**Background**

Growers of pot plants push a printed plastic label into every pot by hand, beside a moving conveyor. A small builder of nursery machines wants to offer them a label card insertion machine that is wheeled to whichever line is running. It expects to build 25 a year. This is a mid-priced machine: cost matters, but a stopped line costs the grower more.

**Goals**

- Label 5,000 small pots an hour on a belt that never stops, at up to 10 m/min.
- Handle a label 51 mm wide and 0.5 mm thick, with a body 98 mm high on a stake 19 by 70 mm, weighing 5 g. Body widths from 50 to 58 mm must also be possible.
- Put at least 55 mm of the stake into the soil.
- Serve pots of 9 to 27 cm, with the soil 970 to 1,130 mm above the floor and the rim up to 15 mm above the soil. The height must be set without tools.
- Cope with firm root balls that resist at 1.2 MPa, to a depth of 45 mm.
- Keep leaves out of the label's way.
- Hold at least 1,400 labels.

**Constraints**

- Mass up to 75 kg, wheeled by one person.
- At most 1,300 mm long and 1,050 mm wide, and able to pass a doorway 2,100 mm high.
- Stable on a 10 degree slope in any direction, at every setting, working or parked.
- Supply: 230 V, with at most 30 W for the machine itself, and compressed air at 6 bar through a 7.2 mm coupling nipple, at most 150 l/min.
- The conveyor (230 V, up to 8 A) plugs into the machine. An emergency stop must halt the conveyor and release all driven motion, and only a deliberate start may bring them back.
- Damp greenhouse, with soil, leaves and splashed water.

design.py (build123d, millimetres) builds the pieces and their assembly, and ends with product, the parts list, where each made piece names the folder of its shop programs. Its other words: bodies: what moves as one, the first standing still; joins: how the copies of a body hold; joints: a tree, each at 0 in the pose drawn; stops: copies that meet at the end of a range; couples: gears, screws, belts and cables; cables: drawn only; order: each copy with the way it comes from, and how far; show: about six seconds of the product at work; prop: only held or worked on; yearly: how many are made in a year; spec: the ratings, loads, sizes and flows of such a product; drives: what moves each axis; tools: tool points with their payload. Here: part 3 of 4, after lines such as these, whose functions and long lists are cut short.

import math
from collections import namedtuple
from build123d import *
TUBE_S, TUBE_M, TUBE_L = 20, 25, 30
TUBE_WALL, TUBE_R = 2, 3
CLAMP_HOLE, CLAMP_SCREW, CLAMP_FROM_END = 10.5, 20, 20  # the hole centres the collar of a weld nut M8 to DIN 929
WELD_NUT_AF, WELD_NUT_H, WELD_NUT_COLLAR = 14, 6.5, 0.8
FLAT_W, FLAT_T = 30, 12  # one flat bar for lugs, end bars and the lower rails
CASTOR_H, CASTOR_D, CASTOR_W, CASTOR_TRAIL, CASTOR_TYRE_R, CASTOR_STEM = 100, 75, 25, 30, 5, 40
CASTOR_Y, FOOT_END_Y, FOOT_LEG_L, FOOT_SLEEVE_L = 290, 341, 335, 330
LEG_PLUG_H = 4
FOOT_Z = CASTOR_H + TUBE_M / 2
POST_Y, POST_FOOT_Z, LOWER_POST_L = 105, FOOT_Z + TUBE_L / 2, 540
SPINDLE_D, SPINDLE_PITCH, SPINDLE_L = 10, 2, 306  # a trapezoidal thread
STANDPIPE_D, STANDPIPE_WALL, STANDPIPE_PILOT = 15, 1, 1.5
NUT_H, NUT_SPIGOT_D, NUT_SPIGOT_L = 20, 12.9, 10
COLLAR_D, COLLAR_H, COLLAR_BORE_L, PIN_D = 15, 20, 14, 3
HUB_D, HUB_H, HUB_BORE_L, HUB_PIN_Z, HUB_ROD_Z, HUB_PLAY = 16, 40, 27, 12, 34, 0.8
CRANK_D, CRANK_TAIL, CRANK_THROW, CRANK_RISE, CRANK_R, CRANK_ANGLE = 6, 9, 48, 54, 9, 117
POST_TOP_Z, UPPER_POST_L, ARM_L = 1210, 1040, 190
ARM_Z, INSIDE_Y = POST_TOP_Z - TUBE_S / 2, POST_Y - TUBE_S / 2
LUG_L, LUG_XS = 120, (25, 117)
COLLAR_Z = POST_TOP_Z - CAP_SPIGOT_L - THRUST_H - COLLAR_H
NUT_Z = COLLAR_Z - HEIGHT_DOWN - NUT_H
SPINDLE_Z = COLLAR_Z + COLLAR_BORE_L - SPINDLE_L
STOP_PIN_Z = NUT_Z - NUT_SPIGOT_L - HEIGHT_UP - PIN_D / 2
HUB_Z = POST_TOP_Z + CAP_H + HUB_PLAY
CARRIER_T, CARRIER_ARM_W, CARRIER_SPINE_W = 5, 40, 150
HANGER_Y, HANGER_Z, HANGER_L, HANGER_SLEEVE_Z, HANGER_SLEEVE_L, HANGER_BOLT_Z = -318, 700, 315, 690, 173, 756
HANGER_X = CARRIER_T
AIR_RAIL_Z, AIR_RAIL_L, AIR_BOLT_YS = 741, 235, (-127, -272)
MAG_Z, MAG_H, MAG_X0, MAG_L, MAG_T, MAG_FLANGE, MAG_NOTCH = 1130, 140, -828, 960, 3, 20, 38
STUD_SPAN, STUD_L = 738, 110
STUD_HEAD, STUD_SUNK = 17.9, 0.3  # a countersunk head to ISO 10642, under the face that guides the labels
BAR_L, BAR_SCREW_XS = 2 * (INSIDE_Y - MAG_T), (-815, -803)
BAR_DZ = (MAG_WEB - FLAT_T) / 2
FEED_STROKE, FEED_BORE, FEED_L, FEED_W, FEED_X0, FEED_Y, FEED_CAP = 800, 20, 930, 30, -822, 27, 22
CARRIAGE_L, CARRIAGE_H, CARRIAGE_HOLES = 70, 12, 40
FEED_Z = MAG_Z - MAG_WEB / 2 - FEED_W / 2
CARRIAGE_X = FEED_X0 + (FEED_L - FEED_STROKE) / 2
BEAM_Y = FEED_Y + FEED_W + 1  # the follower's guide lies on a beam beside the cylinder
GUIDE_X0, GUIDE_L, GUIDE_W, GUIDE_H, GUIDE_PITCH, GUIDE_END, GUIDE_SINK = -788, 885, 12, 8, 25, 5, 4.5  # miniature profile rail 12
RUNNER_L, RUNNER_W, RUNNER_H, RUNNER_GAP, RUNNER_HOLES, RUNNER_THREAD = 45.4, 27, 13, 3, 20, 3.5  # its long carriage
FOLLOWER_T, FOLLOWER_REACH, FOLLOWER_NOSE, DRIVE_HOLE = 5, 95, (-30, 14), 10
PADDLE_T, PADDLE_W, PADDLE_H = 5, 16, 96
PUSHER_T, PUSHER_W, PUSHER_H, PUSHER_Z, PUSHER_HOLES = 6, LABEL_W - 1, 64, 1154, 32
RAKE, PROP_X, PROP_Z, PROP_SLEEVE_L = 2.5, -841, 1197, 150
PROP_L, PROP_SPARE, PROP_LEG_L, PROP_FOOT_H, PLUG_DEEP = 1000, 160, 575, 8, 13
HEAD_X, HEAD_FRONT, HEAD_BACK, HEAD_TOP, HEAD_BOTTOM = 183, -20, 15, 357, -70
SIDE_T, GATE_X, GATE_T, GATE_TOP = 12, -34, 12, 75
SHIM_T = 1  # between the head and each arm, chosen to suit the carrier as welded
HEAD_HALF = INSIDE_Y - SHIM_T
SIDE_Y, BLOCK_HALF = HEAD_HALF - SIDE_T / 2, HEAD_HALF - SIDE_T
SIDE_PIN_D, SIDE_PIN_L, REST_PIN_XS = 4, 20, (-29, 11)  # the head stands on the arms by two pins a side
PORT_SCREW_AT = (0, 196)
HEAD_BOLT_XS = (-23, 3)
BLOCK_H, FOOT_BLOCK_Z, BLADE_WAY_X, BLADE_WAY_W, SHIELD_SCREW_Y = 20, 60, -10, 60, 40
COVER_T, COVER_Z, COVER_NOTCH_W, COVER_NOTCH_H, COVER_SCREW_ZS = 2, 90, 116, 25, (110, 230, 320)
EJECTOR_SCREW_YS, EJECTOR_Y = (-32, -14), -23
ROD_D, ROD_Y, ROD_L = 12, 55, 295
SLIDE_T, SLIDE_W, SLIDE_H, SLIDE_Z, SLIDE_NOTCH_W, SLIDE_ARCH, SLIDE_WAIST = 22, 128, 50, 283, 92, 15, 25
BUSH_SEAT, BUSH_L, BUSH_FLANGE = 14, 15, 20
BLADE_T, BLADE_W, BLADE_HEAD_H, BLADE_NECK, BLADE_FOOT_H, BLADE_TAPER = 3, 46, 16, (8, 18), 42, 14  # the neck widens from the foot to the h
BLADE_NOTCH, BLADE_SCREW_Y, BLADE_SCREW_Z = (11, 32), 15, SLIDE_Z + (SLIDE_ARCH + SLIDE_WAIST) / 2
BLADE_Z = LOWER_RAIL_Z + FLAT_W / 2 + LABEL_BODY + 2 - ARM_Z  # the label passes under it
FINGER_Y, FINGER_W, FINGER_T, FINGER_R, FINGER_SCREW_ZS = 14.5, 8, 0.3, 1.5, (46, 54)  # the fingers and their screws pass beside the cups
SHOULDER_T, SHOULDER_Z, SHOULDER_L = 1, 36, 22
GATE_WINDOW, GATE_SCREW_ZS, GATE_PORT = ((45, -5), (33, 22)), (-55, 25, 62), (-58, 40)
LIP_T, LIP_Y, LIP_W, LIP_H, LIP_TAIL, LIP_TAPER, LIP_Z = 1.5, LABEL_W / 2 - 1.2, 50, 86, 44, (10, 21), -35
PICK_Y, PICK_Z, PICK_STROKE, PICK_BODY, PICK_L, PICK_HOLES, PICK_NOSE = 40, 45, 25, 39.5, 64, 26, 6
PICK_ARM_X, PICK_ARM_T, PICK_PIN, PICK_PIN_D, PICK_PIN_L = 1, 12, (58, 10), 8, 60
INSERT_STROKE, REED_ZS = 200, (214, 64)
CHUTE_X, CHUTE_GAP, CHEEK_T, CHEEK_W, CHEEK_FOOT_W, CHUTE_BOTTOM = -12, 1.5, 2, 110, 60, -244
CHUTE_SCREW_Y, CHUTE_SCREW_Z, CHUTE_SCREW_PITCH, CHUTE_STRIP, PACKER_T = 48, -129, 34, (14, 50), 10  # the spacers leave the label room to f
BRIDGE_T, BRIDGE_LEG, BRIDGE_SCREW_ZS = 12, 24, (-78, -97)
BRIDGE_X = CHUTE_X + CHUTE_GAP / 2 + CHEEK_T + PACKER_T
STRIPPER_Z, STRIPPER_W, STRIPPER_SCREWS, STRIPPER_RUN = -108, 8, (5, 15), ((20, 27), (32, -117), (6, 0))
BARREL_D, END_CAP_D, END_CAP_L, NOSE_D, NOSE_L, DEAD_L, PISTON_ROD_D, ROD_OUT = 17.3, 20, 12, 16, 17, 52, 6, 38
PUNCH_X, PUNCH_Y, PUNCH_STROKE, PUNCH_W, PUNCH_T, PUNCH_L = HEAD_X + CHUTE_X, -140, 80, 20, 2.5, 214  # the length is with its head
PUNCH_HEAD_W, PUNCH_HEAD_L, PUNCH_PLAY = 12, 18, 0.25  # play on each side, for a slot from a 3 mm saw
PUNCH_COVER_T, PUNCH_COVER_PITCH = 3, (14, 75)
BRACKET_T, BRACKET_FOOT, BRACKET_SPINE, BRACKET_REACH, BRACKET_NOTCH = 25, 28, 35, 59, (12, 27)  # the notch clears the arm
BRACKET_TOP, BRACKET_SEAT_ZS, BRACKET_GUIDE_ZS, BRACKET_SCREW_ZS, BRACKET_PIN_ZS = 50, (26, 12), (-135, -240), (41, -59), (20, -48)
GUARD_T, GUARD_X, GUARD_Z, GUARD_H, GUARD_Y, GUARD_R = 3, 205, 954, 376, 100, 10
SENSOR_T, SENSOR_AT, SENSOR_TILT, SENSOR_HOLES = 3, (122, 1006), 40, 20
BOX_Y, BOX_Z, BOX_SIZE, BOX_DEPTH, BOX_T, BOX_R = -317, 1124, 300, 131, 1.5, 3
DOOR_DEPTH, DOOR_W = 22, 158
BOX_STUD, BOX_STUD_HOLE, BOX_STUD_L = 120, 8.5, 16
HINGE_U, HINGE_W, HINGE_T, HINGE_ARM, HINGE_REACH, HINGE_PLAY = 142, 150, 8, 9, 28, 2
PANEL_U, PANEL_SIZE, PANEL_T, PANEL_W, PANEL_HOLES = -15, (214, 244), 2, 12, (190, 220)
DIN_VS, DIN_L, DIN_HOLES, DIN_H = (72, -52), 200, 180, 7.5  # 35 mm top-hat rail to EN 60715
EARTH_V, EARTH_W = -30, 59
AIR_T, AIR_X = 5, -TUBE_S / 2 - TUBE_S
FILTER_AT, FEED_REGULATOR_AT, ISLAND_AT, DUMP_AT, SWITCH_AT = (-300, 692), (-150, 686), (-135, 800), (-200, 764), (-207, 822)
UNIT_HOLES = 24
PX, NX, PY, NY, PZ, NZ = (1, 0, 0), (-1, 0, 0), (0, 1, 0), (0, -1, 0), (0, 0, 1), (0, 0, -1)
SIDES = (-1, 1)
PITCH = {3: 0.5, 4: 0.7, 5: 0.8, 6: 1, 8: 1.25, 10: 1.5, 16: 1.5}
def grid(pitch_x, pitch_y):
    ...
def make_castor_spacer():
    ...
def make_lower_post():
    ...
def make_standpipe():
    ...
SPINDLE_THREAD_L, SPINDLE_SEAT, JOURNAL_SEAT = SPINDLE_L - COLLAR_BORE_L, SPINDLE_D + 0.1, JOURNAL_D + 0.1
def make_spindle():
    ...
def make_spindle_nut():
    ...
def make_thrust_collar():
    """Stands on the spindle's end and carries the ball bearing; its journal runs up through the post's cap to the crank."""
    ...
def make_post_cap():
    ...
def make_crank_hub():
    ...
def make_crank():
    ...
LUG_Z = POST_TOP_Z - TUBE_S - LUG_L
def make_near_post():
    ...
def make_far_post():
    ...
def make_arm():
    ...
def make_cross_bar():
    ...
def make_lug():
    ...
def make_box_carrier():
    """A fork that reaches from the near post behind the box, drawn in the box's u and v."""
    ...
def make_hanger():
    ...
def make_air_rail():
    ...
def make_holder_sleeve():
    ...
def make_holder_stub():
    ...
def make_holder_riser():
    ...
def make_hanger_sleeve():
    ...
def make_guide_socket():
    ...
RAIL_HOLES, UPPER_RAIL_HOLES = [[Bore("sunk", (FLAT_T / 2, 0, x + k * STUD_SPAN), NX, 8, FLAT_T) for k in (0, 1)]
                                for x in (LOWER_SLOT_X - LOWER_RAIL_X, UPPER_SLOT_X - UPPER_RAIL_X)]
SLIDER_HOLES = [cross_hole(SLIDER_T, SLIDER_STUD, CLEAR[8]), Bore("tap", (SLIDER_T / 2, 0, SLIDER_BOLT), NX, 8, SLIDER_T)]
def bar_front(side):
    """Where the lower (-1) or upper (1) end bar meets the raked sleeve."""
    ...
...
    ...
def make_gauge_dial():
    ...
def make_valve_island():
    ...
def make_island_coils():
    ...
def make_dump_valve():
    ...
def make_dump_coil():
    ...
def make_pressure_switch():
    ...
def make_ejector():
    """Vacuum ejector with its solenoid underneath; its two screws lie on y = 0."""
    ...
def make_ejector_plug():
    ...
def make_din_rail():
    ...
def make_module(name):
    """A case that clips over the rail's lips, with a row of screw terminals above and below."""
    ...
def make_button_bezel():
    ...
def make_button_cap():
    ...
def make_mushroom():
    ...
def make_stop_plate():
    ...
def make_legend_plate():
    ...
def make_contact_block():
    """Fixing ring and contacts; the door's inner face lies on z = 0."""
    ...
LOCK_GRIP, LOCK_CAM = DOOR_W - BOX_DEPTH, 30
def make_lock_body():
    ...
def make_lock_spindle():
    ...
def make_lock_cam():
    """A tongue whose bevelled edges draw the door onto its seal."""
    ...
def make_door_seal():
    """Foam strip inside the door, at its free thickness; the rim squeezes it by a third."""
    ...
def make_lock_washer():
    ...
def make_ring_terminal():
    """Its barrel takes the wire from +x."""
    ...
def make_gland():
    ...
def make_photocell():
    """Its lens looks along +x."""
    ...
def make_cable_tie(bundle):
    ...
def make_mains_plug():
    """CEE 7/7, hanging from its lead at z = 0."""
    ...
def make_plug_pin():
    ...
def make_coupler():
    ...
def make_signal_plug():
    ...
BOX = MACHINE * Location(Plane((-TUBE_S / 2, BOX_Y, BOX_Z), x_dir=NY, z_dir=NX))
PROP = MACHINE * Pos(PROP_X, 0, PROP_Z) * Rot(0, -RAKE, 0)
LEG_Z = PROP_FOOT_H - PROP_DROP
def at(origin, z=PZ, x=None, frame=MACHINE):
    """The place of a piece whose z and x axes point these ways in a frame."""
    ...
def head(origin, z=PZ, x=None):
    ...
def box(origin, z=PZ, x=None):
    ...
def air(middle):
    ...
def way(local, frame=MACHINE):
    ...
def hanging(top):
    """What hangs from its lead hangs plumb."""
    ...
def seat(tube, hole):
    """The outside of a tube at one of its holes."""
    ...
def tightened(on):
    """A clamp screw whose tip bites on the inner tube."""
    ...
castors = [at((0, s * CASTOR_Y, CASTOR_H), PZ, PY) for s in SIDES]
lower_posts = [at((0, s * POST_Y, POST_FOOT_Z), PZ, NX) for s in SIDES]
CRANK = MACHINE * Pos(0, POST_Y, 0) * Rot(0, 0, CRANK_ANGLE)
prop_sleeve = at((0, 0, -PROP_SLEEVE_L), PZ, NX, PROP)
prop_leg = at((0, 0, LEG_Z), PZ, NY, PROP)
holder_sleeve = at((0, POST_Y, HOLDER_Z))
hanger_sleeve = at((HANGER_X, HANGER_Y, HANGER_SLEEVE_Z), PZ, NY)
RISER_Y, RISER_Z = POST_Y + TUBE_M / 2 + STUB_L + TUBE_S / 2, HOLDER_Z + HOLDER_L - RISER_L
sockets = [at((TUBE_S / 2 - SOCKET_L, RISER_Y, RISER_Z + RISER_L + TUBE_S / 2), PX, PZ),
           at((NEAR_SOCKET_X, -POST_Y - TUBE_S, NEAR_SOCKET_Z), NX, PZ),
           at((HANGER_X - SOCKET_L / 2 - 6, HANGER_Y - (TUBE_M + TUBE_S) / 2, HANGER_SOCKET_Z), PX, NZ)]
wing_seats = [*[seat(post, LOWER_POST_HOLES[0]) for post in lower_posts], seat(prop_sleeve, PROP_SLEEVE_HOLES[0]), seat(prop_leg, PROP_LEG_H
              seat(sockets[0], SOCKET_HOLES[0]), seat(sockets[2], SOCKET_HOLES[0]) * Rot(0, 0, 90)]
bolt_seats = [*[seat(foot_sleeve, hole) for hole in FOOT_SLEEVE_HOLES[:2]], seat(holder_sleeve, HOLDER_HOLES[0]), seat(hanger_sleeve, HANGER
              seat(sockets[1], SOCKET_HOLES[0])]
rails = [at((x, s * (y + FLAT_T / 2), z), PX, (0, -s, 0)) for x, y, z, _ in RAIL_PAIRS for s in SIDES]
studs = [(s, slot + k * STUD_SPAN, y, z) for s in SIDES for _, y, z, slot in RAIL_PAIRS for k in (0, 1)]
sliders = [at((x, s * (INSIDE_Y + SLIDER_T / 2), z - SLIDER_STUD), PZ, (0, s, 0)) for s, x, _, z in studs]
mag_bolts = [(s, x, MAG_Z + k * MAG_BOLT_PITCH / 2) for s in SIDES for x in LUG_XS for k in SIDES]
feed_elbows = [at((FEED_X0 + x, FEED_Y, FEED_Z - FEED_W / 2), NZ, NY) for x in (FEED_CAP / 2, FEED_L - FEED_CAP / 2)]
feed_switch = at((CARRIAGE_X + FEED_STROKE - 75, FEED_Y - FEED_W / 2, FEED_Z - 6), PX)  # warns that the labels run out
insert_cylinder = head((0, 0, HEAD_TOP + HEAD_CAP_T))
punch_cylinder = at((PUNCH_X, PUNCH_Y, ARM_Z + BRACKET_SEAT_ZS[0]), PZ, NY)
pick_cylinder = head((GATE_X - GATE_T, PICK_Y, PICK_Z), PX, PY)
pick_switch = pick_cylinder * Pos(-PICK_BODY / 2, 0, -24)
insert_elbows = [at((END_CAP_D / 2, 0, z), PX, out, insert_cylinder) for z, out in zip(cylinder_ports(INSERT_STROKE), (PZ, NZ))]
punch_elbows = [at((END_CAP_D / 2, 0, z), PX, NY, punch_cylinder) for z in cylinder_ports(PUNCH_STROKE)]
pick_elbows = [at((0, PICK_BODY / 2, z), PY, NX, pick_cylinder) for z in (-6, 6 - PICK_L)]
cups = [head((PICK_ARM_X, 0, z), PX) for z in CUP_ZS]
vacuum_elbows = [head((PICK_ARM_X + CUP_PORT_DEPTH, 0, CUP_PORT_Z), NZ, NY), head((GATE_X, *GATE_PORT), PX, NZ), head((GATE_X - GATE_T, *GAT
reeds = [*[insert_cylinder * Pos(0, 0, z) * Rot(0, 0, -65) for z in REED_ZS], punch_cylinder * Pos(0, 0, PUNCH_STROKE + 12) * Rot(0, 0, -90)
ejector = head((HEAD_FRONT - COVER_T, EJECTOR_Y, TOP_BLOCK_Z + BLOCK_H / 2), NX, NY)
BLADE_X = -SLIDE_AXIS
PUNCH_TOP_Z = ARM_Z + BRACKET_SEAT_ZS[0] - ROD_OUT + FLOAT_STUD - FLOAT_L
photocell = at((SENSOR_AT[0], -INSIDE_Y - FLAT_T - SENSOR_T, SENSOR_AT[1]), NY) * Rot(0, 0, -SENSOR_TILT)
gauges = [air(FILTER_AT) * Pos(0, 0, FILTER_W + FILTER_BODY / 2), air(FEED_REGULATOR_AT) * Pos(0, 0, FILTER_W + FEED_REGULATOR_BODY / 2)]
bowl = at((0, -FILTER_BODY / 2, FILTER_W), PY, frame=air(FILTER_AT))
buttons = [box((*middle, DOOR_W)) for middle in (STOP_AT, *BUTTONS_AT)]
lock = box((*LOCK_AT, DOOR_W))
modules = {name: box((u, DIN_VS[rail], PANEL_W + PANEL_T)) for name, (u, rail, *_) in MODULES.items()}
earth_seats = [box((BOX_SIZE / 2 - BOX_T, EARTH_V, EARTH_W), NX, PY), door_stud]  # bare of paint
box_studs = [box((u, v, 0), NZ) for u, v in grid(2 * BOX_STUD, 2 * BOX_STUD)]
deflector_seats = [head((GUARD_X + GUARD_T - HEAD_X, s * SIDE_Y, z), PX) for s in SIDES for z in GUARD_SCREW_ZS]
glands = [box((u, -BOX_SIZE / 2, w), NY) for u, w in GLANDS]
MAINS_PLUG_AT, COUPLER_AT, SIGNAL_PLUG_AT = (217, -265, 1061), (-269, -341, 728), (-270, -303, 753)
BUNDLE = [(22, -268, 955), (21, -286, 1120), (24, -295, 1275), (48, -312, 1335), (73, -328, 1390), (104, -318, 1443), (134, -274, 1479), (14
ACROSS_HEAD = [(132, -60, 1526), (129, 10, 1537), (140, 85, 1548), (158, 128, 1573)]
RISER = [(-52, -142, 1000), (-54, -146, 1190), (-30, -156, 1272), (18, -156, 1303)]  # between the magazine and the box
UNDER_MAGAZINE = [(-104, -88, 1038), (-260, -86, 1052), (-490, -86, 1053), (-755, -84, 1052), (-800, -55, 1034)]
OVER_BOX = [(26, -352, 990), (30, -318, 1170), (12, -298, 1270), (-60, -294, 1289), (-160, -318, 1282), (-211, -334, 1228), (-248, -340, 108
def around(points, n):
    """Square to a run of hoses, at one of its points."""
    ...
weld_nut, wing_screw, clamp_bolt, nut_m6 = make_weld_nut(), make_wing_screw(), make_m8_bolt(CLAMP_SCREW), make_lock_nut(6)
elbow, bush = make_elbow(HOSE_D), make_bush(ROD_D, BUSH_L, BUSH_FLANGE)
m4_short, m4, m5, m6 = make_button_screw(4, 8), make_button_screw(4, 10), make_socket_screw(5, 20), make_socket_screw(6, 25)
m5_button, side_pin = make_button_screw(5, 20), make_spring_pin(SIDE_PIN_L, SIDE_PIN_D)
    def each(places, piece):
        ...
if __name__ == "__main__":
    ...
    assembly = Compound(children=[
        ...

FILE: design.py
        *each([at((0, s * FOOT_END_Y, FOOT_Z), (0, s, 0)) for s in SIDES], make_tube_plug(LEG_PLUG_H)),  # Leg plug
        *each([castor * Pos(0, 0, TUBE_WALL) for castor in castors], make_castor_spacer()),  # Castor spacer
        *each(lower_posts, make_lower_post()),  # Lower post
        at((0, POST_Y, POST_FOOT_Z - STANDPIPE_PILOT)) * make_standpipe(),  # Standpipe-1
        *each(castors, make_castor_head()),  # Castor head
        *each(castors, make_castor_fork()),  # Castor fork
        *each(castors, make_castor_wheel()),  # Castor wheel
        *each([castor * Pos(0, 0, TUBE_M) for castor in castors], make_lock_nut(10)),  # Castor nut
        *each(wing_seats + bolt_seats, weld_nut),  # Weld nut
        *each(map(tightened, wing_seats), wing_screw),  # Wing screw
        *each([*map(tightened, bolt_seats[:-1]), bolt_seats[-1] * Pos(0, 0, WELD_NUT_H)], clamp_bolt),  # Clamp bolt

        CRANK * Pos(0, 0, SPINDLE_Z) * make_spindle(),  # Spindle-1
        at((0, POST_Y, NUT_Z)) * make_spindle_nut(),  # Spindle nut-1
        CRANK * Pos(0, 0, COLLAR_Z) * make_thrust_collar(),  # Thrust collar-1
        CRANK * Pos(0, 0, COLLAR_Z + COLLAR_H) * make_thrust_bearing(),  # Thrust bearing-1
        CRANK * Pos(0, 0, HUB_Z) * make_crank_hub(),  # Crank hub-1
        CRANK * Pos(0, 0, HUB_Z + HUB_ROD_Z) * make_crank(),  # Crank-1
        at((0, 0, STOP_PIN_Z), PX, frame=CRANK) * make_spring_pin(12),  # Stop pin-1
        *each([at((0, 0, z), PX, frame=CRANK) for z in (COLLAR_Z + COLLAR_BORE_L / 2, HUB_Z + HUB_PIN_Z)], make_spring_pin(14)),  # Spindle pin

        at((0, -POST_Y, POST_TOP_Z - UPPER_POST_L)) * make_near_post(),  # Near post-1
        at((0, POST_Y, POST_TOP_Z - UPPER_POST_L)) * make_far_post(),  # Far post-1
        at((0, POST_Y, POST_TOP_Z)) * make_post_cap(),  # Post cap-1
        *each([at((TUBE_S / 2, s * POST_Y, ARM_Z), PX) for s in SIDES], make_arm()),  # Arm
        at((0, -INSIDE_Y, FEED_Z - (FEED_W + TUBE_S) / 2), PY, NZ) * make_cross_bar(),  # Cross bar-1
        *each([at((x, s * (INSIDE_Y + FLAT_T / 2), LUG_Z), PZ, PY) for s in SIDES for x in LUG_XS], make_lug()),  # Lug
        box((0, 0, -CARRIER_T)) * make_box_carrier(),  # Box carrier-1
        at((HANGER_X, HANGER_Y, HANGER_Z)) * make_hanger(),  # Hanger-1
        at((-TUBE_S, -INSIDE_Y, AIR_RAIL_Z), NY) * make_air_rail(),  # Air rail-1
        holder_sleeve * make_holder_sleeve(),  # Holder sleeve-1
        at((0, POST_Y + TUBE_M / 2, RISER_Z + TUBE_S / 2), PY, NZ) * make_holder_stub(),  # Holder stub-1
        at((0, RISER_Y, RISER_Z)) * make_holder_riser(),  # Holder riser-1
        hanger_sleeve * make_hanger_sleeve(),  # Hanger sleeve-1
        *each(sockets, make_guide_socket()),  # Guide socket

        *each([at((MAG_X0, s * INSIDE_Y, MAG_Z), (0, -s, 0)) for s in SIDES], make_magazine_side()),  # Magazine side
        *each([at((x, s * (INSIDE_Y + FLAT_T + SENSOR_T * (s < 0 and x == LUG_XS[1])), z), (0, s, 0)) for s, x, z in mag_bolts], m6),  # Magazine bolt
        *each([at((x, s * (INSIDE_Y - MAG_T), z), (0, -s, 0)) for s, x, z in mag_bolts], nut_m6),  # Magazine nut
        at((bar_front(1) + FLAT_W / 2, 0, MAG_Z + BAR_DZ)) * make_top_bar(),  # Top bar-1
        at((bar_front(-1) + FLAT_W / 2, 0, MAG_Z - BAR_DZ)) * make_bottom_bar(),  # Bottom bar-1
        *each([at((x, s * INSIDE_Y, MAG_Z + k * BAR_DZ), (0, s, 0)) for s in SIDES for x in BAR_SCREW_XS for k in SIDES], make_button_screw(5, 12)),  # Bar screw
        prop_sleeve * make_prop_sleeve(),  # Prop sleeve-1
        PROP * Pos(0, 0, PROP_SPARE - PROP_L) * make_prop(),  # Prop-1
        prop_leg * make_prop_leg(),  # Prop leg-1
        at((0, 0, LEG_Z), NZ, frame=PROP) * make_tube_plug(PROP_FOOT_H),  # Prop foot-1
        *each(rails[:2], make_label_rail()),  # Label rail
        *each(rails[2:], make_upper_rail()),  # Upper rail

        *each([at((x, s * (y + STUD_SUNK), z), (0, -s, 0)) for s, x, y, z in studs], make_threaded_stud()),  # Rail stud, thread lock
        *each([at((x, s * (INSIDE_Y - MAG_T), z), (0, -s, 0)) for s, x, _, z in studs], make_nut(8)),  # Stud nut
        *each(sliders, make_slider()),  # Slider
        *each([seat(slider, SLIDER_HOLES[1]) for slider in sliders], make_m8_bolt(12)),  # Slider bolt
        *each([seat(slider, SLIDER_HOLES[0]) * Rot(0, 0, 60) for slider in sliders], make_wing_nut()),  # Wing nut
        at((FEED_X0, FEED_Y, FEED_Z)) * make_feed_cylinder(),  # Feed cylinder-1
        at((CARRIAGE_X, FEED_Y, FEED_Z)) * make_feed_carriage(),  # Feed carriage-1
        feed_switch * make_groove_switch(),  # Feed switch-1
        at((FEED_X0, BEAM_Y, FEED_Z), PX, PZ) * make_guide_beam(),  # Guide beam-1
        at((GUIDE_X0, BEAM_Y, BEAM_TOP)) * make_guide_rail(),  # Guide rail-1
        at((CARRIAGE_X, BEAM_Y, BEAM_TOP)) * make_guide_carriage(),  # Guide carriage-1
        *each([at((GUIDE_X0 + x, BEAM_Y, BEAM_TOP + GUIDE_H - GUIDE_SINK)) for x in GUIDE_SCREWS], make_socket_screw(3, 8)),  # Guide screw
        *each([at((FEED_X0 + FEED_CAP / 2, y, MAG_Z - BAR_DZ + FLAT_T / 2)) for y in (FEED_Y, BEAM_Y)], m5),  # Feed end screw
        *each([at((0, y, FEED_Z - FEED_W / 2 - TUBE_S), NZ) for y in (FEED_Y, BEAM_Y)], make_socket_screw(5, 25)),  # Feed middle screw
        *each([at((CARRIAGE_X + s * CARRIAGE_HOLES / 2, FEED_Y, BEAM_TOP + CARRIAGE_H)) for s in SIDES], make_socket_screw(5, 10)),  # Drive screw, thread lock
        at((CARRIAGE_X, 0, FOLLOWER_Z)) * make_follower_foot(),  # Follower foot-1
        at((CARRIAGE_X + FOLLOWER_REACH, 0, FOLLOWER_Z + FOLLOWER_T), PX) * make_follower_paddle(),  # Follower paddle-1
        at((CARRIAGE_X + FOLLOWER_REACH + PADDLE_T, 0, PUSHER_Z), PX) * make_pusher(),  # Pusher-1
        *each([at((CARRIAGE_X + x, BEAM_Y + y, FOLLOWER_Z + FOLLOWER_T)) for x, y in RUNNER_SCREWS], make_socket_screw(3, 8)),  # Follower screw, thread lock
        *each([at((CARRIAGE_X + FOLLOWER_REACH, 0, PUSHER_Z + s * PUSHER_HOLES / 2), NX) for s in SIDES], m4),  # Paddle screw

        *each([head((0, s * SIDE_Y + SIDE_T / 2, 0), NY) for s in SIDES], make_head_side()),  # Head side
        *each([head((x, s * (BLOCK_HALF + SIDE_PIN_L / 2), z), NY) for s in SIDES for x, z in REST_PINS], side_pin),  # Rest pin
        *each([head((x, -BLOCK_HALF - SIDE_PIN_L / 2, z), NY) for x, z in BRACKET_PINS], side_pin),  # Bracket pin
        *each([head((PORT_SCREW_AT[0], s * HEAD_HALF, PORT_SCREW_AT[1]), (0, s, 0)) for s in SIDES], make_button_screw(6, 12)),  # Port screw
        head((0, 0, TOP_BLOCK_Z)) * make_top_block(),  # Top block-1
        head((0, 0, FOOT_BLOCK_Z)) * make_foot_block(),  # Foot block-1
        *each([head((x, s * HEAD_HALF, z), (0, s, 0)) for s in SIDES for x, z in BLOCK_SCREWS], make_button_screw(6, 25)),  # Block screw
        *each([head((0, s * ROD_Y, HEAD_TOP - ROD_L)) for s in SIDES], make_pin(ROD_D, ROD_L)),  # Guide rod
        *each([head((ROD_D / 2 + 8, s * ROD_Y, FOOT_BLOCK_Z + BLOCK_H / 2), PX) for s in SIDES], make_set_screw()),  # Rod set screw
        head((BLADE_X, 0, SLIDE_Z), PX) * make_slide(),  # Slide-1
        *each([head((0, s * ROD_Y, z), up) for z, up in ((SLIDE_Z, NZ), (SLIDE_Z + SLIDE_H, PZ)) for s in SIDES], bush),  # Slide bush
        *each([head((0, 0, SLIDE_Z + SLIDE_WAIST)), at((PUNCH_X, PUNCH_Y, PUNCH_TOP_Z))], make_floating_joint()),  # Floating joint
        head((0, 0, SLIDE_Z + SLIDE_WAIST + FLOAT_L)) * make_thin_nut(6),  # Rod nut-1
        at((PUNCH_X, PUNCH_Y, PUNCH_TOP_Z + FLOAT_L)) * make_thin_nut(6),  # Rod nut-2
        head((BLADE_X - BLADE_T, 0, BLADE_Z), PX) * make_blade(),  # Blade-1
        *each([head((BLADE_X - BLADE_T, s * BLADE_SCREW_Y, BLADE_SCREW_Z), NX) for s in SIDES], make_button_screw(5, 12)),  # Blade screw, thread lock
        *each([head((BLADE_X, s * FINGER_Y, SHOULDER_Z + SHOULDER_L), PX, NZ) for s in SIDES], make_shoulder()),  # Shoulder
        *each([head((BLADE_X + SHOULDER_T, s * FINGER_Y, SHOULDER_Z + SHOULDER_L), PX, NZ) for s in SIDES], make_grip_spring()),  # Grip spring
        *each([head((BLADE_X + SHOULDER_T + FINGER_T, s * FINGER_Y, z), PX) for s in SIDES for z in FINGER_SCREW_ZS], make_button_screw(3, 5)),  # Spring screw, thread lock
        head((0, 0, HEAD_TOP)) * make_head_cap(),  # Head cap-1
        insert_cylinder * make_round_cylinder(INSERT_STROKE),  # Insertion cylinder-1
        insert_cylinder * make_piston_rod(INSERT_STROKE),  # Insertion rod-1
        *each([head((x, 0, COVER_Z), PX) for x in (HEAD_FRONT - COVER_T, HEAD_BACK)], make_head_cover()),  # Head cover
        *each([head((x, s * SIDE_Y, z), out) for x, out in ((HEAD_FRONT - COVER_T, NX), (HEAD_BACK + COVER_T, PX)) for s in SIDES for z in COVER_SCREW_ZS], m4_short),  # Cover screw
        head((HEAD_FRONT - COVER_T, 0, FOOT_BLOCK_Z), PX) * make_finger_shield(),  # Finger shield-1
        *each([head((HEAD_FRONT - COVER_T, s * SHIELD_SCREW_Y, FOOT_BLOCK_Z + BLOCK_H / 2), NX) for s in SIDES], m4_short),  # Shield screw
        ejector * make_ejector(),  # Vacuum ejector-1
        ejector * make_ejector_plug(),  # Ejector plug-1
        *each([ejector * Pos(y - EJECTOR_Y, 0, 10) for y in EJECTOR_SCREW_YS], make_socket_screw(4, 20)),  # Ejector screw
        head((GATE_X - GATE_T, 0, 0), PX) * make_gate(),  # Gate-1
        *each([head((GATE_X - GATE_T, s * SIDE_Y, z), NX) for s in SIDES for z in GATE_SCREW_ZS], m5_button),  # Gate screw
        *each([head((GATE_X, s * LIP_Y, LIP_Z), PX, (0, s, 0)) for s in SIDES], make_gate_lip()),  # Gate lip
        *each([head((GATE_X + LIP_T, y, z), PX) for y, z in LIP_SCREWS], m4_short),  # Lip screw
        pick_cylinder * make_pick_cylinder(),  # Pick cylinder-1
        pick_cylinder * make_pick_rod(),  # Pick rod-1
        pick_switch * make_groove_switch(),  # Pick switch-1
        *each([head((GATE_X, y, z), PX) for y, z in PICK_SCREWS], m5),  # Pick cylinder screw
        head((GATE_X, *PICK_PIN), PX) * make_bush(PICK_PIN_D, BUSH_L, 15),  # Pick bush-1
        head((PICK_ARM_X, PICK_Y, PICK_Z), NX) * make_pick_spacer(),  # Pick spacer-1
        head((PICK_ARM_X, 0, 0), PX) * make_pick_arm(),  # Pick arm-1
        head((PICK_ARM_X + PICK_ARM_T - PICK_PIN_L, *PICK_PIN), PX) * make_pin(PICK_PIN_D, PICK_PIN_L),  # Pick pin-1
        head((PICK_ARM_X + PICK_ARM_T, PICK_Y, PICK_Z), PX) * make_socket_screw(6, 35),  # Pick arm screw-1
        head((PICK_ARM_X + PICK_ARM_T / 2, PICK_PIN[0] + PICK_PIN_D / 2 + 8, PICK_PIN[1]), PY) * make_set_screw(),  # Pin set screw-1
        *each(cups, make_cup_fitting()),  # Cup fitting
        *each(cups, make_suction_cup()),  # Suction cup
        *each(vacuum_elbows, make_elbow(THIN_HOSE_D)),  # Vacuum elbow
        head((BRIDGE_X, 0, 0), PX) * make_chute_bridge(),  # Chute bridge-1
        *each([head((BRIDGE_X + BRIDGE_T / 2, s * HEAD_HALF, z), (0, s, 0)) for s in SIDES for z in BRIDGE_SCREW_ZS], m5_button),  # Bridge screw
        head((BRIDGE_X, 0, STRIPPER_Z), NX, NZ) * make_stripper(),  # Stripper-1
        *each([head((BRIDGE_X - FINGER_T, 0, STRIPPER_Z - down), NX) for down in STRIPPER_SCREWS], make_button_screw(3, 8)),  # Stripper screw, thread lock
        *each([head((BRIDGE_X, s * CHUTE_SCREW_Y, CHUTE_SCREW_Z), NX) for s in SIDES], make_chute_packer()),  # Chute packer
        *each([head((CHUTE_X + s * CHUTE_GAP / 2, 0, CHUTE_BOTTOM), (s, 0, 0), PZ) for s in SIDES], make_chute_cheek()),  # Chute cheek
        *each([head((CHUTE_X - CHUTE_GAP / 2, s * CHUTE_SCREW_Y, CHUTE_SCREW_Z), PX) for s in SIDES], make_chute_spacer()),  # Chute spacer
        *each([head((CHUTE_X - CHUTE_GAP / 2 - CHEEK_T, y, z), NX) for y, z in CHUTE_SCREWS], make_button_screw(5, 25)),  # Chute screw
        *each([head((0, s * (HEAD_HALF + SHIM_T / 2) + SHIM_T / 2, 0), NY) for s in SIDES], make_head_shim()),  # Head shim
        *each([head((x, s * (POST_Y + TUBE_S / 2), 0), (0, s, 0)) for s in SIDES for x in HEAD_BOLT_XS], make_button_screw(6, 35)),  # Head bolt

        head((CHUTE_X - BRACKET_T / 2, -HEAD_HALF, 0), PX, PZ) * make_punch_bracket(),  # Punch bracket-1
        *each([head((CHUTE_X, -HEAD_HALF - BRACKET_FOOT, z), NY) for z in BRACKET_SCREW_ZS], make_socket_screw(6, 40)),  # Punch bolt
        punch_cylinder * make_round_cylinder(PUNCH_STROKE),  # Punch cylinder-1
        punch_cylinder * make_piston_rod(PUNCH_STROKE),  # Punch rod-1
        at((PUNCH_X, PUNCH_Y, PUNCH_TOP_Z - PUNCH_L)) * make_punch(),  # Punch-1
        at((PUNCH_X, PUNCH_Y, PUNCH_TOP_Z - PUNCH_HEAD_L)) * make_punch_head(),  # Punch head-1
        head((CHUTE_X, -HEAD_HALF - BRACKET_FACE, PUNCH_GUIDE_Z), NY) * make_punch_cover(),  # Punch cover-1
        *each([head((CHUTE_X + x, -HEAD_HALF - BRACKET_FACE - PUNCH_COVER_T, PUNCH_GUIDE_Z + z), NY) for x, z in PUNCH_COVER_SCREWS], m4_short),  # Punch cover screw
        *each([*insert_elbows, *pick_elbows, *feed_elbows], elbow),  # Throttle elbow
        *each(punch_elbows, elbow),  # Reducing elbow
        *each(reeds, make_switch_band()),  # Switch band
        *each(reeds, make_reed_switch()),  # Reed switch
        at((GUARD_X + GUARD_T, GUARD_Y, GUARD_Z), NX, NY) * make_deflector(),  # Deflector-1
        *each(deflector_seats, make_washer(5)),  # Deflector washer
        *each([on * Pos(0, 0, WASHER[5][2]) for on in deflector_seats], make_button_screw(5, 12)),  # Deflector screw
        at((SENSOR_ORIGIN[0], -INSIDE_Y - FLAT_T, SENSOR_ORIGIN[1]), NY) * make_sensor_bracket(),  # Sensor bracket-1
        photocell * make_photocell(),  # Pot photocell-1
        *each([photocell * Pos(0, s * SENSOR_HOLES / 2, 12) for s in SIDES], make_socket_screw(3, 16)),  # Photocell screw

        at((AIR_X - AIR_T, *DUMP_AT), PX) * make_air_plate(),  # Air plate-1
        *each([at((AIR_X - AIR_T, y, AIR_RAIL_Z), NX) for y in AIR_BOLT_YS], make_socket_screw(6, 35)),  # Air plate bolt
        *each([at((-TUBE_S / 2, y, AIR_RAIL_Z), PX) for y in AIR_BOLT_YS], nut_m6),  # Air plate nut
        *each([at((AIR_X, y, z), PX) for y, z in AIR_SCREWS], m4),  # Unit screw
        air(FILTER_AT) * make_filter_regulator(),  # Filter regulator-1
        bowl * make_filter_bowl(),  # Filter bowl-1
        bowl * make_filter_element(),  # Filter element-1
        bowl * make_filter_drain(),  # Filter drain-1
        at((FILTER_BODY / 2, 0, FILTER_W), PX, NZ, air(FILTER_AT)) * make_inlet_nipple(),  # Inlet nipple-1
        air(FEED_REGULATOR_AT) * make_feed_regulator(),  # Feed regulator-1
        *each(gauges, make_gauge_case()),  # Gauge case
        *each([gauge * Pos(0, 0, 30) for gauge in gauges], make_gauge_dial()),  # Gauge dial
        air(ISLAND_AT) * make_valve_island(),  # Valve island-1
        air(ISLAND_AT) * make_island_coils(),  # Valve coils-1
        air(DUMP_AT) * make_dump_valve(),  # Dump valve-1
        air(DUMP_AT) * make_dump_coil(),  # Dump coil-1
        air(SWITCH_AT) * make_pressure_switch(),  # Pressure switch-1

        BOX * make_box(),  # Box-1
        *each([stud * Pos(0, 0, CARRIER_T) for stud in box_studs], make_washer(6)),  # Box washer
        *each([stud * Pos(0, 0, CARRIER_T + WASHER[6][2]) for stud in box_studs], nut_m6),  # Box nut
        box((0, 0, PANEL_W)) * make_back_plate(),  # Back plate-1
        *each([box((u, v, PANEL_W + PANEL_T)) for u, v in STANDOFFS], make_button_screw(5, 8)),  # Back plate screw
        *each([box((PANEL_U, v, PANEL_W + PANEL_T)) for v in DIN_VS], make_din_rail()),  # DIN rail
        *each([box((u, v, PANEL_W + PANEL_T + 1)) for u, v in DIN_SCREWS], m4_short),  # DIN rail screw
        *each([box((u, v, PANEL_W), NZ) for u, v in DIN_SCREWS], make_nut(4)),  # DIN rail nut
        modules["Breaker"] * make_module("Breaker"),  # Breaker-1
        modules["Power supply"] * make_module("Power supply"),  # Power supply-1
        modules["Safety relay"] * make_module("Safety relay"),  # Safety relay-1
        modules["Conveyor relay"] * make_module("Conveyor relay"),  # Conveyor relay-1
        modules["Controller"] * make_module("Controller"),  # Controller-1
        modules["Terminals"] * make_module("Terminals"),  # Terminals-1
        modules["Mains terminals"] * make_module("Mains terminals"),  # Mains terminals-1
        box((BOX_SIZE / 2, EARTH_V, EARTH_W), PX) * make_button_screw(6, 16),  # Earth stud-1
        *each(earth_seats, make_lock_washer()),  # Earth lock washer
        *each([on * Pos(0, 0, 0.7) for on in earth_seats], make_ring_terminal()),  # Earth ring terminal
        *each([on * Pos(0, 0, 1.5) for on in earth_seats], make_nut(6)),  # Earth nut
        *each(glands, make_gland()),  # Gland
        *each([gland * Pos(0, 0, -BOX_T - 5) for gland in glands], hex_nut(16, 22, 5)),  # Gland nut
        box((RIM_U, 0, DOOR_W - BOX_T), NZ) * make_door_seal(),  # Door seal-1
        box((0, 0, DOOR_W), NZ, NX) * make_door(),  # Door-1
        *each([box((HINGE_U, s * BOX_SIZE / 2, HINGE_W), (0, s, 0)) for s in SIDES], make_hinge_pin()),  # Hinge pin
        buttons[0] * make_stop_plate(),  # Stop plate-1
        *each(buttons[1:], make_legend_plate()),  # Legend plate
        buttons[0] * Pos(0, 0, 1) * make_button_bezel(),  # Emergency stop body-1
        buttons[0] * Pos(0, 0, 1) * make_mushroom(),  # Emergency stop head-1
        buttons[0] * Pos(0, 0, -BOX_T) * make_contact_block(),  # Emergency stop contacts-1
        *each([button * Pos(0, 0, 1) for button in buttons[1:]], make_button_bezel()),  # Button bezel
        buttons[1] * Pos(0, 0, 1) * make_button_cap(),  # Start button-1
        buttons[2] * Pos(0, 0, 1) * make_button_cap(),  # Stop button-1
        *each([button * Pos(0, 0, -BOX_T) for button in buttons[1:]], make_contact_block()),  # Button contacts
        lock * make_lock_body(),  # Lock body-1
        lock * Pos(0, 0, -BOX_T - 3) * hex_nut(LOCK_D, 22, 3),  # Lock nut-1
        lock * make_lock_spindle(),  # Lock spindle-1
        lock * Pos(0, 0, -LOCK_GRIP) * make_lock_cam(),  # Lock cam-1
        hanging(MAINS_PLUG_AT) * make_mains_plug(),  # Mains plug-1
        *each([hanging(MAINS_PLUG_AT) * Rot(0, 0, 40) * Pos(s * 9.5, 0, -96) for s in SIDES], make_plug_pin()),  # Mains plug pin
        hanging(COUPLER_AT) * make_coupler(),  # Conveyor socket-1
        hanging(SIGNAL_PLUG_AT) * make_signal_plug(),  # Signal plug-1
        *each([around(BUNDLE, n) for n in (3, 4, 5, 6)], make_cable_tie(24)),  # Bundle tie
        *each([around(ACROSS_HEAD, 2), around(RISER, 2)], make_cable_tie(17)),  # Hose tie
        *each([around(UNDER_MAGAZINE, n) for n in (2, 3)], make_cable_tie(HOSE_D + 0.4)),  # Feed hose tie
        *each([around(OVER_BOX, n) for n in (3, 7)], make_cable_tie(15)),  # Lead tie
    ])


# The product


def made(folder, material, finish, **more):
    return {"folder": folder, "material": material, "finish": finish, **more}


def thread(male, d, start, end, pitch=None):
    return {"male": male, "d": d, "pitch": pitch or PITCH[d], "from": list(start), "to": list(end)}


def unit(name, material, finish, grams, *threads, **more):
    return {"bought": name, "material": material, "finish": finish, "grams": grams, **({"threads": list(threads)} if threads else {}), **more}


def standard(size, finish="stainless steel"):
    return {"bought": size, "finish": finish}


def round_cylinder(stroke):
    name = f"round air cylinder 16 x {stroke} ISO 6432, magnetic piston, adjustable end cushions for 0.4 J, 121 N at 6 bar"
    ports = [thread(False, 5, (END_CAP_D / 2, 0, z), (END_CAP_D / 2 - 5, 0, z)) for z in cylinder_ports(stroke)]
    return (unit(name, "stainless steel 304 and aluminium", "stainless steel", 65 + round(0.27 * stroke), thread(True, 16, (0, 0, 0), (0, 0, -NOSE_L)), *ports),
            unit(name, "stainless steel", "chrome", 22 + round(0.22 * stroke), thread(True, 6, (0, 0, 16 - ROD_OUT), (0, 0, -ROD_OUT))))


STEEL, STAINLESS, ALUMINIUM = "mild steel S235", "stainless steel 304", "aluminium 6061-T6"
ZINC, BRIGHT, BLACK, BOX_PAINT = "zinc steel", "stainless steel", "black plastic", "#cbcbc0 paint"
CASTOR = "swivel castor 75 x 25, stem M10 x 40, brake, 60 kg"
FEED = "rodless air cylinder 20 x 800, magnetic piston, end cushions, 188 N at 6 bar, run at 1.8 bar"
GUIDE = f"profile rail and carriage miniature 12, long, stainless, sealed, {GUIDE_L} long, 3.72 kN"
PICK = "compact air cylinder 25 x 25, magnetic piston, inside thread M6"
CUP = "vacuum suction cup 20 mm, flat, nitrile, M5 male, 13 N"
EJECTOR = "vacuum ejector 0.7 mm with solenoid valve 24 V DC 2 W, vacuum switch and suppressor plug, IP65"
REED = "reed position sensor 24 V for round cylinder 16, with band clip"
FILTER = "air filter regulator G1/4, 0.5 to 10 bar, 900 l/min, with clear bowl"
GAUGE = "regulator gauge, 40 mm dial, 10 bar, G1/8 at the back"
ISLAND = "valve island, four 5/2 solenoid valves 24 V DC 2 W in two pressure zones, piloted from the higher, 400 l/min, push-in 6 mm, IP65"
DUMP = "soft-start and dump solenoid valve 3/2, 24 V DC 3 W, push-in 6 mm, with silencer, IP65"
E_STOP = "latching emergency stop button with metal bezel, 22 mm, 40 mm mushroom, 2 NC, 24 V"
BUTTON = "flush push button with metal bezel, 22 mm, 2 NO + 1 NC, 24 V"
CABINET = "sheet steel wall cabinet 300 x 300 x 155, IP66, with door, seal and mounting plate; holes and studs to order"
LOCK = "quarter-turn cabinet lock 19 mm, double bit, cam 30"
GLAND = "black nylon cable gland M16 x 1.5 with seal insert and locknut"
MAINS = "heavy-duty rubber mains plug with earth, 230 V 16 A"
BACK_THREADS = [thread(False, 4, (s * UNIT_HOLES / 2, 0, 0), (s * UNIT_HOLES / 2, 0, 7)) for s in SIDES]
G18, G14 = 0.907, 1.337  # pitches of G1/8 and G1/4

PIECES = {
    **{name: made(name.lower().replace(" ", "_"), STEEL, ZINC) for name in (
        "Foot sleeve", "Foot leg", "Lower post", "Standpipe", "Near post", "Far post", "Post cap", "Arm", "Cross bar", "Lug", "Box carrier", "Hanger", "Air rail",
        "Holder sleeve", "Holder stub", "Holder riser", "Hanger sleeve", "Guide socket", "Top bar", "Bottom bar", "Prop sleeve", "Prop", "Prop leg",
        "Crank hub", "Castor spacer")},
    **{name: made(name.lower().replace(" ", "_"), STAINLESS, BRIGHT) for name in (
        "Magazine side", "Slider", "Head shim", "Head cap", "Head cover", "Gate lip", "Blade", "Shoulder", "Pick spacer", "Chute spacer")},
    **{name: made(name.lower().replace(" ", "_"), ALUMINIUM, "aluminium") for name in (
        "Head side", "Top block", "Foot block", "Slide", "Pick arm", "Chute packer", "Air plate")},
    **{name: made(name.lower().replace(" ", "_"), ALUMINIUM, "black anodised aluminium") for name in ("Gate", "Chute bridge", "Punch bracket")},
    **{name: made(name.lower().replace(" ", "_"), STEEL, "black paint") for name in ("Guide beam", "Pusher", "Finger shield", "Sensor bracket")},
    **{name: made(name.lower().replace(" ", "_"), STEEL, "#1f9468 paint") for name in ("Follower foot", "Follower paddle")},
    **{name: made(name.lower().replace(" ", "_"), STEEL, "black paint", threads=[thread(False, hole.d, hole.at, (-FLAT_T / 2, *hole.at[1:])) for hole in holes])
       for name, holes in (("Label rail", RAIL_HOLES), ("Upper rail", UPPER_RAIL_HOLES))},
    "Chute cheek": made("chute_cheek", STAINLESS, "blackened steel"),
    "Crank": made("crank", "steel C45", ZINC),
    "Punch": made("punch", STAINLESS, BRIGHT),
    "Punch head": made("punch_head", STAINLESS, BRIGHT),
    "Punch cover": made("punch_cover", ALUMINIUM, "black anodised aluminium"),
    "Spindle": made("spindle", STAINLESS, BRIGHT, threads=[thread(True, SPINDLE_D, (0, 0, 0), (0, 0, SPINDLE_THREAD_L), SPINDLE_PITCH)]),
    "Spindle nut": made("spindle_nut", "phosphor bronze", "bronze", threads=[thread(False, SPINDLE_D, (0, 0, -NUT_SPIGOT_L), (0, 0, NUT_H), SPINDLE_PITCH)]),
    "Thrust collar": made("thrust_collar", "phosphor bronze", "bronze"),
    "Grip spring": made("grip_spring", "stainless spring steel 301", BRIGHT, flexible=True),
    "Stripper": made("stripper", "stainless spring steel 301", BRIGHT, flexible=True),
    "Deflector": made("deflector", "PC", "#6a322c plastic"),

    "Castor head": unit(CASTOR, "zinc steel", ZINC, 70, thread(True, 10, (0, 0, 0), (0, 0, CASTOR_STEM))),
    "Castor fork": unit(CASTOR, "zinc steel", ZINC, 156),
    "Castor wheel": unit(CASTOR, "rubber", "#2c2c2c rubber", 101),
    "Castor nut": standard("ISO7040 M10", ZINC),
    "Weld nut": unit("hexagon weld nut M8, DIN 929", STEEL, ZINC, 6, thread(False, 8, (0, 0, 0), (0, 0, WELD_NUT_H))),

    "Wing screw": unit("wing screw M8 x 20, DIN 316, zinc steel", "steel 4.6", ZINC, 27, thread(True, 8, (0, 0, 0), (0, 0, -CLAMP_SCREW))),
    "Clamp bolt": standard("ISO4017 M8x20", ZINC),
    "Stop pin": unit("slotted spring pin ISO 8752 3 x 12", "spring steel", "oiled spring steel", 0.4, flexible=True),
    "Spindle pin": unit("slotted spring pin ISO 8752 3 x 14", "spring steel", "oiled spring steel", 0.5, flexible=True),
    **{name: unit(f"slotted spring pin ISO 8752 {SIDE_PIN_D} x {SIDE_PIN_L}, stainless", "stainless spring steel 301", BRIGHT, 1.2, flexible=True) for name in ("Rest pin", "Bracket pin")},
    "Thrust bearing": unit("thrust ball bearing F8-16M, 8 x 16 x 5, stainless, greased", "stainless steel 440C", "ground steel", 4),
    "Prop foot": unit("tube end plug with glide for tube 25 x 25 x 1-2.5", "polyethylene", BLACK, 6),
    "Leg plug": unit("tube end plug for tube 25 x 25 x 1-2.5", "polyethylene", BLACK, 3.7),
    **{name: standard("ISO7040 M6") for name in ("Magazine nut", "Air plate nut", "Box nut")},
    "Earth nut": standard("ISO4032 M6"),
    "DIN rail nut": standard("ISO4032 M4"),
    "Box washer": standard("ISO7089 M6"),
    "Deflector washer": standard("ISO7089 M5"),
    **{name: standard("ISO7380 M4x8") for name in ("Lip screw", "DIN rail screw", "Cover screw", "Shield screw", "Punch cover screw")},
    **{name: standard("ISO7380 M4x10") for name in ("Paddle screw", "Unit screw")},
    **{name: standard("ISO7380 M5x12") for name in ("Bar screw", "Blade screw, thread lock", "Deflector screw")},
    **{name: standard("ISO4762 M5x20") for name in ("Pick cylinder screw", "Feed end screw")},
    **{name: standard("ISO4762 M6x35") for name in ("Air plate bolt", "Pick arm screw")},
    "Head bolt": standard("ISO7380 M6x35"),
    "Punch bolt": standard("ISO4762 M6x40"),
    "Port screw": standard("ISO7380 M6x12"),
    "Leg stop screw, thread lock": standard("ISO7380 M4x6"),
    "Drive screw, thread lock": standard("ISO4762 M5x10"),
    "Stripper screw, thread lock": standard("ISO7380 M3x8"),
    "Magazine bolt": standard("ISO4762 M6x25"),
    "Rail stud, thread lock": standard(f"ISO10642 M8x{STUD_L}"),
    "Wing nut": unit("stainless wing nut M8 with round wings", STAINLESS, BRIGHT, 18, thread(False, 8, (0, 0, 0), (0, 0, 10))),
    "Stud nut": standard("ISO4032 M8"),
    "Slider bolt": standard("ISO4017 M8x12"),
    "Feed middle screw": standard("ISO4762 M5x25"),
    **{name: standard("ISO4762 M3x8") for name in ("Follower screw, thread lock", "Guide screw")},
    "Block screw": standard("ISO7380 M6x25"),
    **{name: standard("ISO4026 M5x8") for name in ("Rod set screw", "Pin set screw")},
    "Rod nut": standard("ISO4035 M6"),
    "Spring screw, thread lock": standard("ISO7380 M3x5"),
    "Ejector screw": standard("ISO4762 M4x20"),
    **{name: standard("ISO7380 M5x20") for name in ("Gate screw", "Bridge screw")},
    "Chute screw": standard("ISO7380 M5x25"),
    "Photocell screw": standard("ISO4762 M3x16"),
    "Back plate screw": standard("ISO7380 M5x8"),
    "Earth stud": standard("ISO7380 M6x16"),
    "Earth lock washer": unit("toothed lock washer M6, DIN 6798 A", "spring steel", ZINC, 0.3),
    "Earth ring terminal": unit("crimp ring terminal for M6 and 1.5 mm2 wire", "copper", "tin", 1.2),
    "Pick pin": standard(f"ISO2338 {PICK_PIN_D}x{PICK_PIN_L}"),
    "Box": unit(CABINET, "steel DC01", BOX_PAINT, 3560, *[thread(True, 6, (u, v, 0), (u, v, -BOX_STUD_L)) for u, v in grid(2 * BOX_STUD, 2 * BOX_STUD)],
                *[thread(False, 5, (u, v, PANEL_W), (u, v, PANEL_W - 7.5)) for u, v in STANDOFFS]),
    "Door": unit(CABINET, "steel DC01", BOX_PAINT, 1320, thread(True, 6, (*DOOR_STUD, BOX_T), (*DOOR_STUD, BOX_T + BOX_STUD_L))),
    "Door seal": unit(CABINET, "foam", "black rubber", 9),
    "Hinge pin": unit(CABINET, "stainless steel", BRIGHT, 1.4),
    "Back plate": unit(CABINET, "galvanised steel DX51D", ZINC, 815),
    "Guide rail": unit(GUIDE, "stainless steel 440C", "ground steel", 575),
    "Guide carriage": unit(GUIDE, "stainless steel 440C", "ground steel", 54, *[thread(False, 3, (x, y, RUNNER_H), (x, y, RUNNER_H - RUNNER_THREAD)) for x, y in RUNNER_SCREWS]),
    "Guide rod": unit(f"hardened and ground stainless guide shaft 12 h6 x {ROD_L}", "stainless steel 420, hardened", "ground steel", 260),
    "Slide bush": unit("flanged plain bush 12 x 14 x 15, flange 20, plastic", "pom", "#d8c67a plastic", 1),
    "Pick bush": unit("flanged plain bush 8 x 10 x 15, flange 15, plastic", "pom", "#d8c67a plastic", 0.7),
    "Floating joint": unit("self-aligning rod coupler M6", "zinc steel", ZINC, 23, thread(True, 6, (0, 0, 0), (0, 0, -FLOAT_STUD)), thread(False, 6, (0, 0, FLOAT_L), (0, 0, FLOAT_L - 11))),
    **dict(zip(("Insertion cylinder", "Insertion rod"), round_cylinder(INSERT_STROKE))),
    **dict(zip(("Punch cylinder", "Punch rod"), round_cylinder(PUNCH_STROKE))),
    "Pick cylinder": unit(PICK, "aluminium", "aluminium", 165, *[thread(False, 5, (x, y, 0), (x, y, -10)) for x, y in grid(PICK_HOLES, PICK_HOLES)],
                          *[thread(False, 5, (0, PICK_BODY / 2, z), (0, PICK_BODY / 2 - 4.5, z)) for z in (-6, 6 - PICK_L)]),
    "Pick rod": unit(PICK, "stainless steel", BRIGHT, 45, thread(False, 6, (0, 0, PICK_NOSE + PICK_STROKE), (0, 0, PICK_NOSE + PICK_STROKE - 12))),
    "Feed cylinder": unit(FEED, "aluminium", "#3a3a3c paint", 1450, thread(False, 5, (FEED_CAP / 2, 0, FEED_W / 2), (FEED_CAP / 2, 0, FEED_W / 2 - 10)),
                          *[thread(False, 5, (x, 0, -FEED_W / 2), (x, 0, 5.5 - FEED_W / 2)) for x in (FEED_CAP / 2, -FEED_X0, FEED_L - FEED_CAP / 2)]),
    "Feed carriage": unit(FEED, "aluminium", "aluminium", 110, *[thread(False, 5, (s * CARRIAGE_HOLES / 2, 0, FEED_W / 2 + CARRIAGE_H), (s * CARRIAGE_HOLES / 2, 0, FEED_W / 2 + CARRIAGE_H - 11)) for s in SIDES]),
    "Throttle elbow": unit("push-in elbow M5 with exhaust throttle, 6 mm tube, swivelling, 10 bar", "pbt and brass", BLACK, 8, thread(True, 5, (0, 0, 0), (0, 0, -4))),
    "Reducing elbow": unit("push-in elbow M5 with pressure regulator sealed at 3.5 bar and exhaust throttle, 6 mm tube, 10 bar", "pbt and brass", BLACK, 9, thread(True, 5, (0, 0, 0), (0, 0, -4))),
    "Vacuum elbow": unit("push-in elbow M5, 4 mm tube, swivelling, 10 bar", "pbt and brass", BLACK, 5, thread(True, 5, (0, 0, 0), (0, 0, -4))),
    "Cup fitting": unit(CUP, "brass", "nickel", 2.2, thread(True, 5, (0, 0, 0), (0, 0, 4.5))),
    "Suction cup": unit(CUP, "rubber NBR", "black rubber", 1),
    "Vacuum ejector": unit(EJECTOR, "pa6", BLACK, 85),
    "Ejector plug": unit(EJECTOR, "pa6", "light grey plastic", 8),
    "Switch band": unit(REED, "pa6", "light grey plastic", 1, flexible=True),
    "Reed switch": unit(REED, "pa6", BLACK, 6),
    **{name: unit("reed position sensor 24 V with spring clip for a cylinder's groove", "pa6", BLACK, 3) for name in ("Pick switch", "Feed switch")},
    "Pot photocell": unit("photoelectric sensor 24 V PNP, background suppression, 200 mm, IP67", "pbt", BLACK, 20),
    "Filter regulator": unit(FILTER, "zinc die-cast", "#2a2a2c paint", 260, *BACK_THREADS, thread(False, 13.16, (FILTER_BODY / 2, 0, FILTER_W), (FILTER_BODY / 2 - 10, 0, FILTER_W), G14),
                             thread(False, GAUGE_THREAD, (0, 0, FILTER_W + FILTER_BODY / 2), (0, 0, FILTER_W + FILTER_BODY / 2 - 11), G18),
                             *[thread(False, d, (0, y0 - FILTER_BODY / 2, FILTER_W), (0, y0 + 6 - FILTER_BODY / 2, FILTER_W), 1) for d, y0 in ((33, 0), (8, 6))]),
    "Filter bowl": unit(FILTER, "pc", "clear", 28, thread(True, 33, (0, 0, 0), (0, 0, 6), 1), thread(False, 8, (0, 0, -92), (0, 0, -87), 1)),
    "Filter element": unit(FILTER, "polyethylene", "white plastic", 8, thread(True, 8, (0, 0, 6), (0, 0, 12), 1)),
    "Filter drain": unit(FILTER, "pom", BLACK, 4, thread(True, 8, (0, 0, -92), (0, 0, -87), 1)),
    "Inlet nipple": unit("air coupling nipple 7.2 mm on an elbow G1/4", "brass", "nickel", 55, thread(True, 13.16, (0, 0, 0), (0, 0, -9), G14)),
    "Feed regulator": unit("air pressure regulator 0.2 to 4 bar, relieving, with reverse flow, push-in 6 mm", "zinc die-cast", "#2a2a2c paint", 160, *BACK_THREADS,
                           thread(False, GAUGE_THREAD, (0, 0, FILTER_W + FEED_REGULATOR_BODY / 2), (0, 0, FILTER_W + FEED_REGULATOR_BODY / 2 - 11), G18)),
    "Gauge case": unit(GAUGE, "steel and brass", "black paint", 70, thread(True, GAUGE_THREAD, (0, 0, 0), (0, 0, -8), G18)),
    "Gauge dial": unit(GAUGE, "aluminium", "white paint", 1.5),
    "Valve island": unit(ISLAND, "aluminium", "aluminium", 380, *BACK_THREADS),
    "Valve coils": unit(ISLAND, "pa6 over copper", BLACK, 165),
    "Dump valve": unit(DUMP, "aluminium", "#77787a paint", 240, *BACK_THREADS),
    "Dump coil": unit(DUMP, "pa6 over copper", BLACK, 90),
    "Pressure switch": unit("air pressure switch 1 to 10 bar, 24 V, push-in 6 mm", "zinc die-cast", "#5c5d60 paint", 190, *BACK_THREADS),
    "DIN rail": unit(f"top-hat rail 35 x 7.5 x {DIN_L}, EN 60715", "zinc steel", ZINC, 66),
    "Breaker": unit("two-pole circuit breaker 230 V 10 A with 30 mA residual-current trip (RCBO), with rail clip", "pa6", "light grey plastic", 220),
    "Power supply": unit("power supply 230 V to 24 V DC 2.5 A 60 W with rail clip", "pc", "#4a4d52 plastic", 240),
    "Safety relay": unit("two-channel safety relay 24 V, 3 NO 6 A, monitored manual reset, with rail clip", "pa6", "yellow plastic", 170),
    "Conveyor relay": unit("contactor 24 V coil with suppressor, 2 NO 230 V 16 A and 1 NC mirror contact, with rail clip", "pa6", "light grey plastic", 200),
    "Controller": unit("logic controller 24 V, 12 inputs, 8 transistor outputs 0.5 A, with rail clip", "pc", "#8d9296 plastic", 220),
    "Terminals": unit("row of 9 terminal blocks 2.5 mm2 with end plates and rail clip", "pa6", "grey plastic", 90),
    "Mains terminals": unit("row of 4 terminal blocks 2.5 mm2 and 3 earth terminals, with end plates and rail clip", "pa6", "grey plastic", 85),
    "Gland": unit(GLAND, "pa6", BLACK, 6.4, thread(True, 16, (0, 0, 0), (0, 0, -8))),
    "Gland nut": unit(GLAND, "pa6", BLACK, 1.3, thread(False, 16, (0, 0, 0), (0, 0, 5))),
    "Stop plate": unit("yellow legend disc 60 mm for emergency stop", "pc", "#e3bd1d plastic", 3),
    "Legend plate": unit("legend holder for 22 mm button", "pc", "white plastic", 2),
    "Emergency stop body": unit(E_STOP, "zinc die-cast", "chrome", 30, thread(True, 22, (0, 0, -1), (0, 0, -13), 1.5)),
    "Emergency stop head": unit(E_STOP, "pa6", "red plastic", 14),
    "Emergency stop contacts": unit(E_STOP, "pa6", "grey plastic", 32, thread(False, 22, (0, 0, 0), (0, 0, -12), 1.5)),
    "Button bezel": unit(BUTTON, "zinc die-cast", "chrome", 30, thread(True, 22, (0, 0, -1), (0, 0, -13), 1.5)),
    "Start button": unit(BUTTON, "pc", "#14432e plastic", 2.5),
    "Stop button": unit(BUTTON, "pc", "#9c1526 plastic", 2.5),
    "Button contacts": unit(BUTTON, "pa6", "grey plastic", 32, thread(False, 22, (0, 0, 0), (0, 0, -12), 1.5)),
    "Lock body": unit(LOCK, "pa6", BLACK, 30, thread(True, LOCK_D, (0, 0, 0), (0, 0, -20), 1)),
    "Lock nut": unit(LOCK, "zinc steel", ZINC, 3, thread(False, LOCK_D, (0, 0, 0), (0, 0, 3), 1)),
    "Lock spindle": unit(LOCK, "zinc die-cast", "black paint", 20),
    "Lock cam": unit(LOCK, "zinc steel", ZINC, 18),
    "Mains plug": unit(MAINS, "rubber", BLACK, 75),
    "Mains plug pin": unit(MAINS, "brass, nickel plated", "nickel", 3.5),
    "Conveyor socket": unit("heavy-duty rubber mains coupler socket CEE 7/3 with hinged lid, 16 A, IP44, rewireable", "rubber", BLACK, 110),
    **{name: unit("black nylon cable tie, 3.6 wide", "pa6", BLACK, 0.5, flexible=True) for name in ("Bundle tie", "Hose tie", "Feed hose tie", "Lead tie")},
    "Signal plug": unit("cable plug, 3 poles and earth, keyed, 24 V", "pa6", BLACK, 45),
}


def copies(name, *numbers):
    """One number: all copies up to it. Two: from the first to the second."""
    first, last = (1, *numbers)[-2:]
    return [f"{name}-{n}" for n in range(first, last + 1)]


def put(names, source=None, travel=40, **more):
    """A step of the assembly; source is a direction in the machine's frame."""
    step = {"put": [names] if isinstance(names, str) else names, **more}
    return {**step, "from": way(source), "travel": travel} if source else step


def both_sides(name, count, travel=40, sign=1):
    """The first half of the copies comes from the near side, the rest from the far side."""
    return [put(copies(name, count // 2), (0, -sign, 0), travel), put(copies(name, count // 2 + 1, count), (0, sign, 0), travel)]


def group(name, steps, source=None, travel=40, **more):
    return [{"group": name, "steps": steps}, put("@" + name, source, travel, **more)]


def rail_steps(rail, first, side, *path):
    """A rail gets its two studs and their nuts on the bench, is hung in the slots from inside, and is clamped there."""
    def pair(name):
        return copies(name, first, first + 1)

    bench = [put(rail), put(pair("Rail stud, thread lock"), (0, -side, 0), STUD_L + 5), put(pair("Stud nut"), (0, side, 0), 60)]
    return [*group(rail.lower(), bench, path=[way(move) for move in path]), *[put(pair(name), (0, side, 0), 50) for name in ("Slider", "Slider bolt", "Wing nut")]]


def named(steps):
    return [name for step in steps for name in (named(step["steps"]) if "steps" in step else step["put"]) if name[0] != "@"]


PROP_UP = tuple(Vector(PZ).rotate(Axis.Y, -RAKE))
PROP_DOWN, PROP_BACK = tuple(-Vector(PROP_UP)), tuple(Vector(NX).rotate(Axis.Y, -RAKE))
ACROSS_SPINDLE = tuple(Vector(PX).rotate(Axis.Z, CRANK_ANGLE))
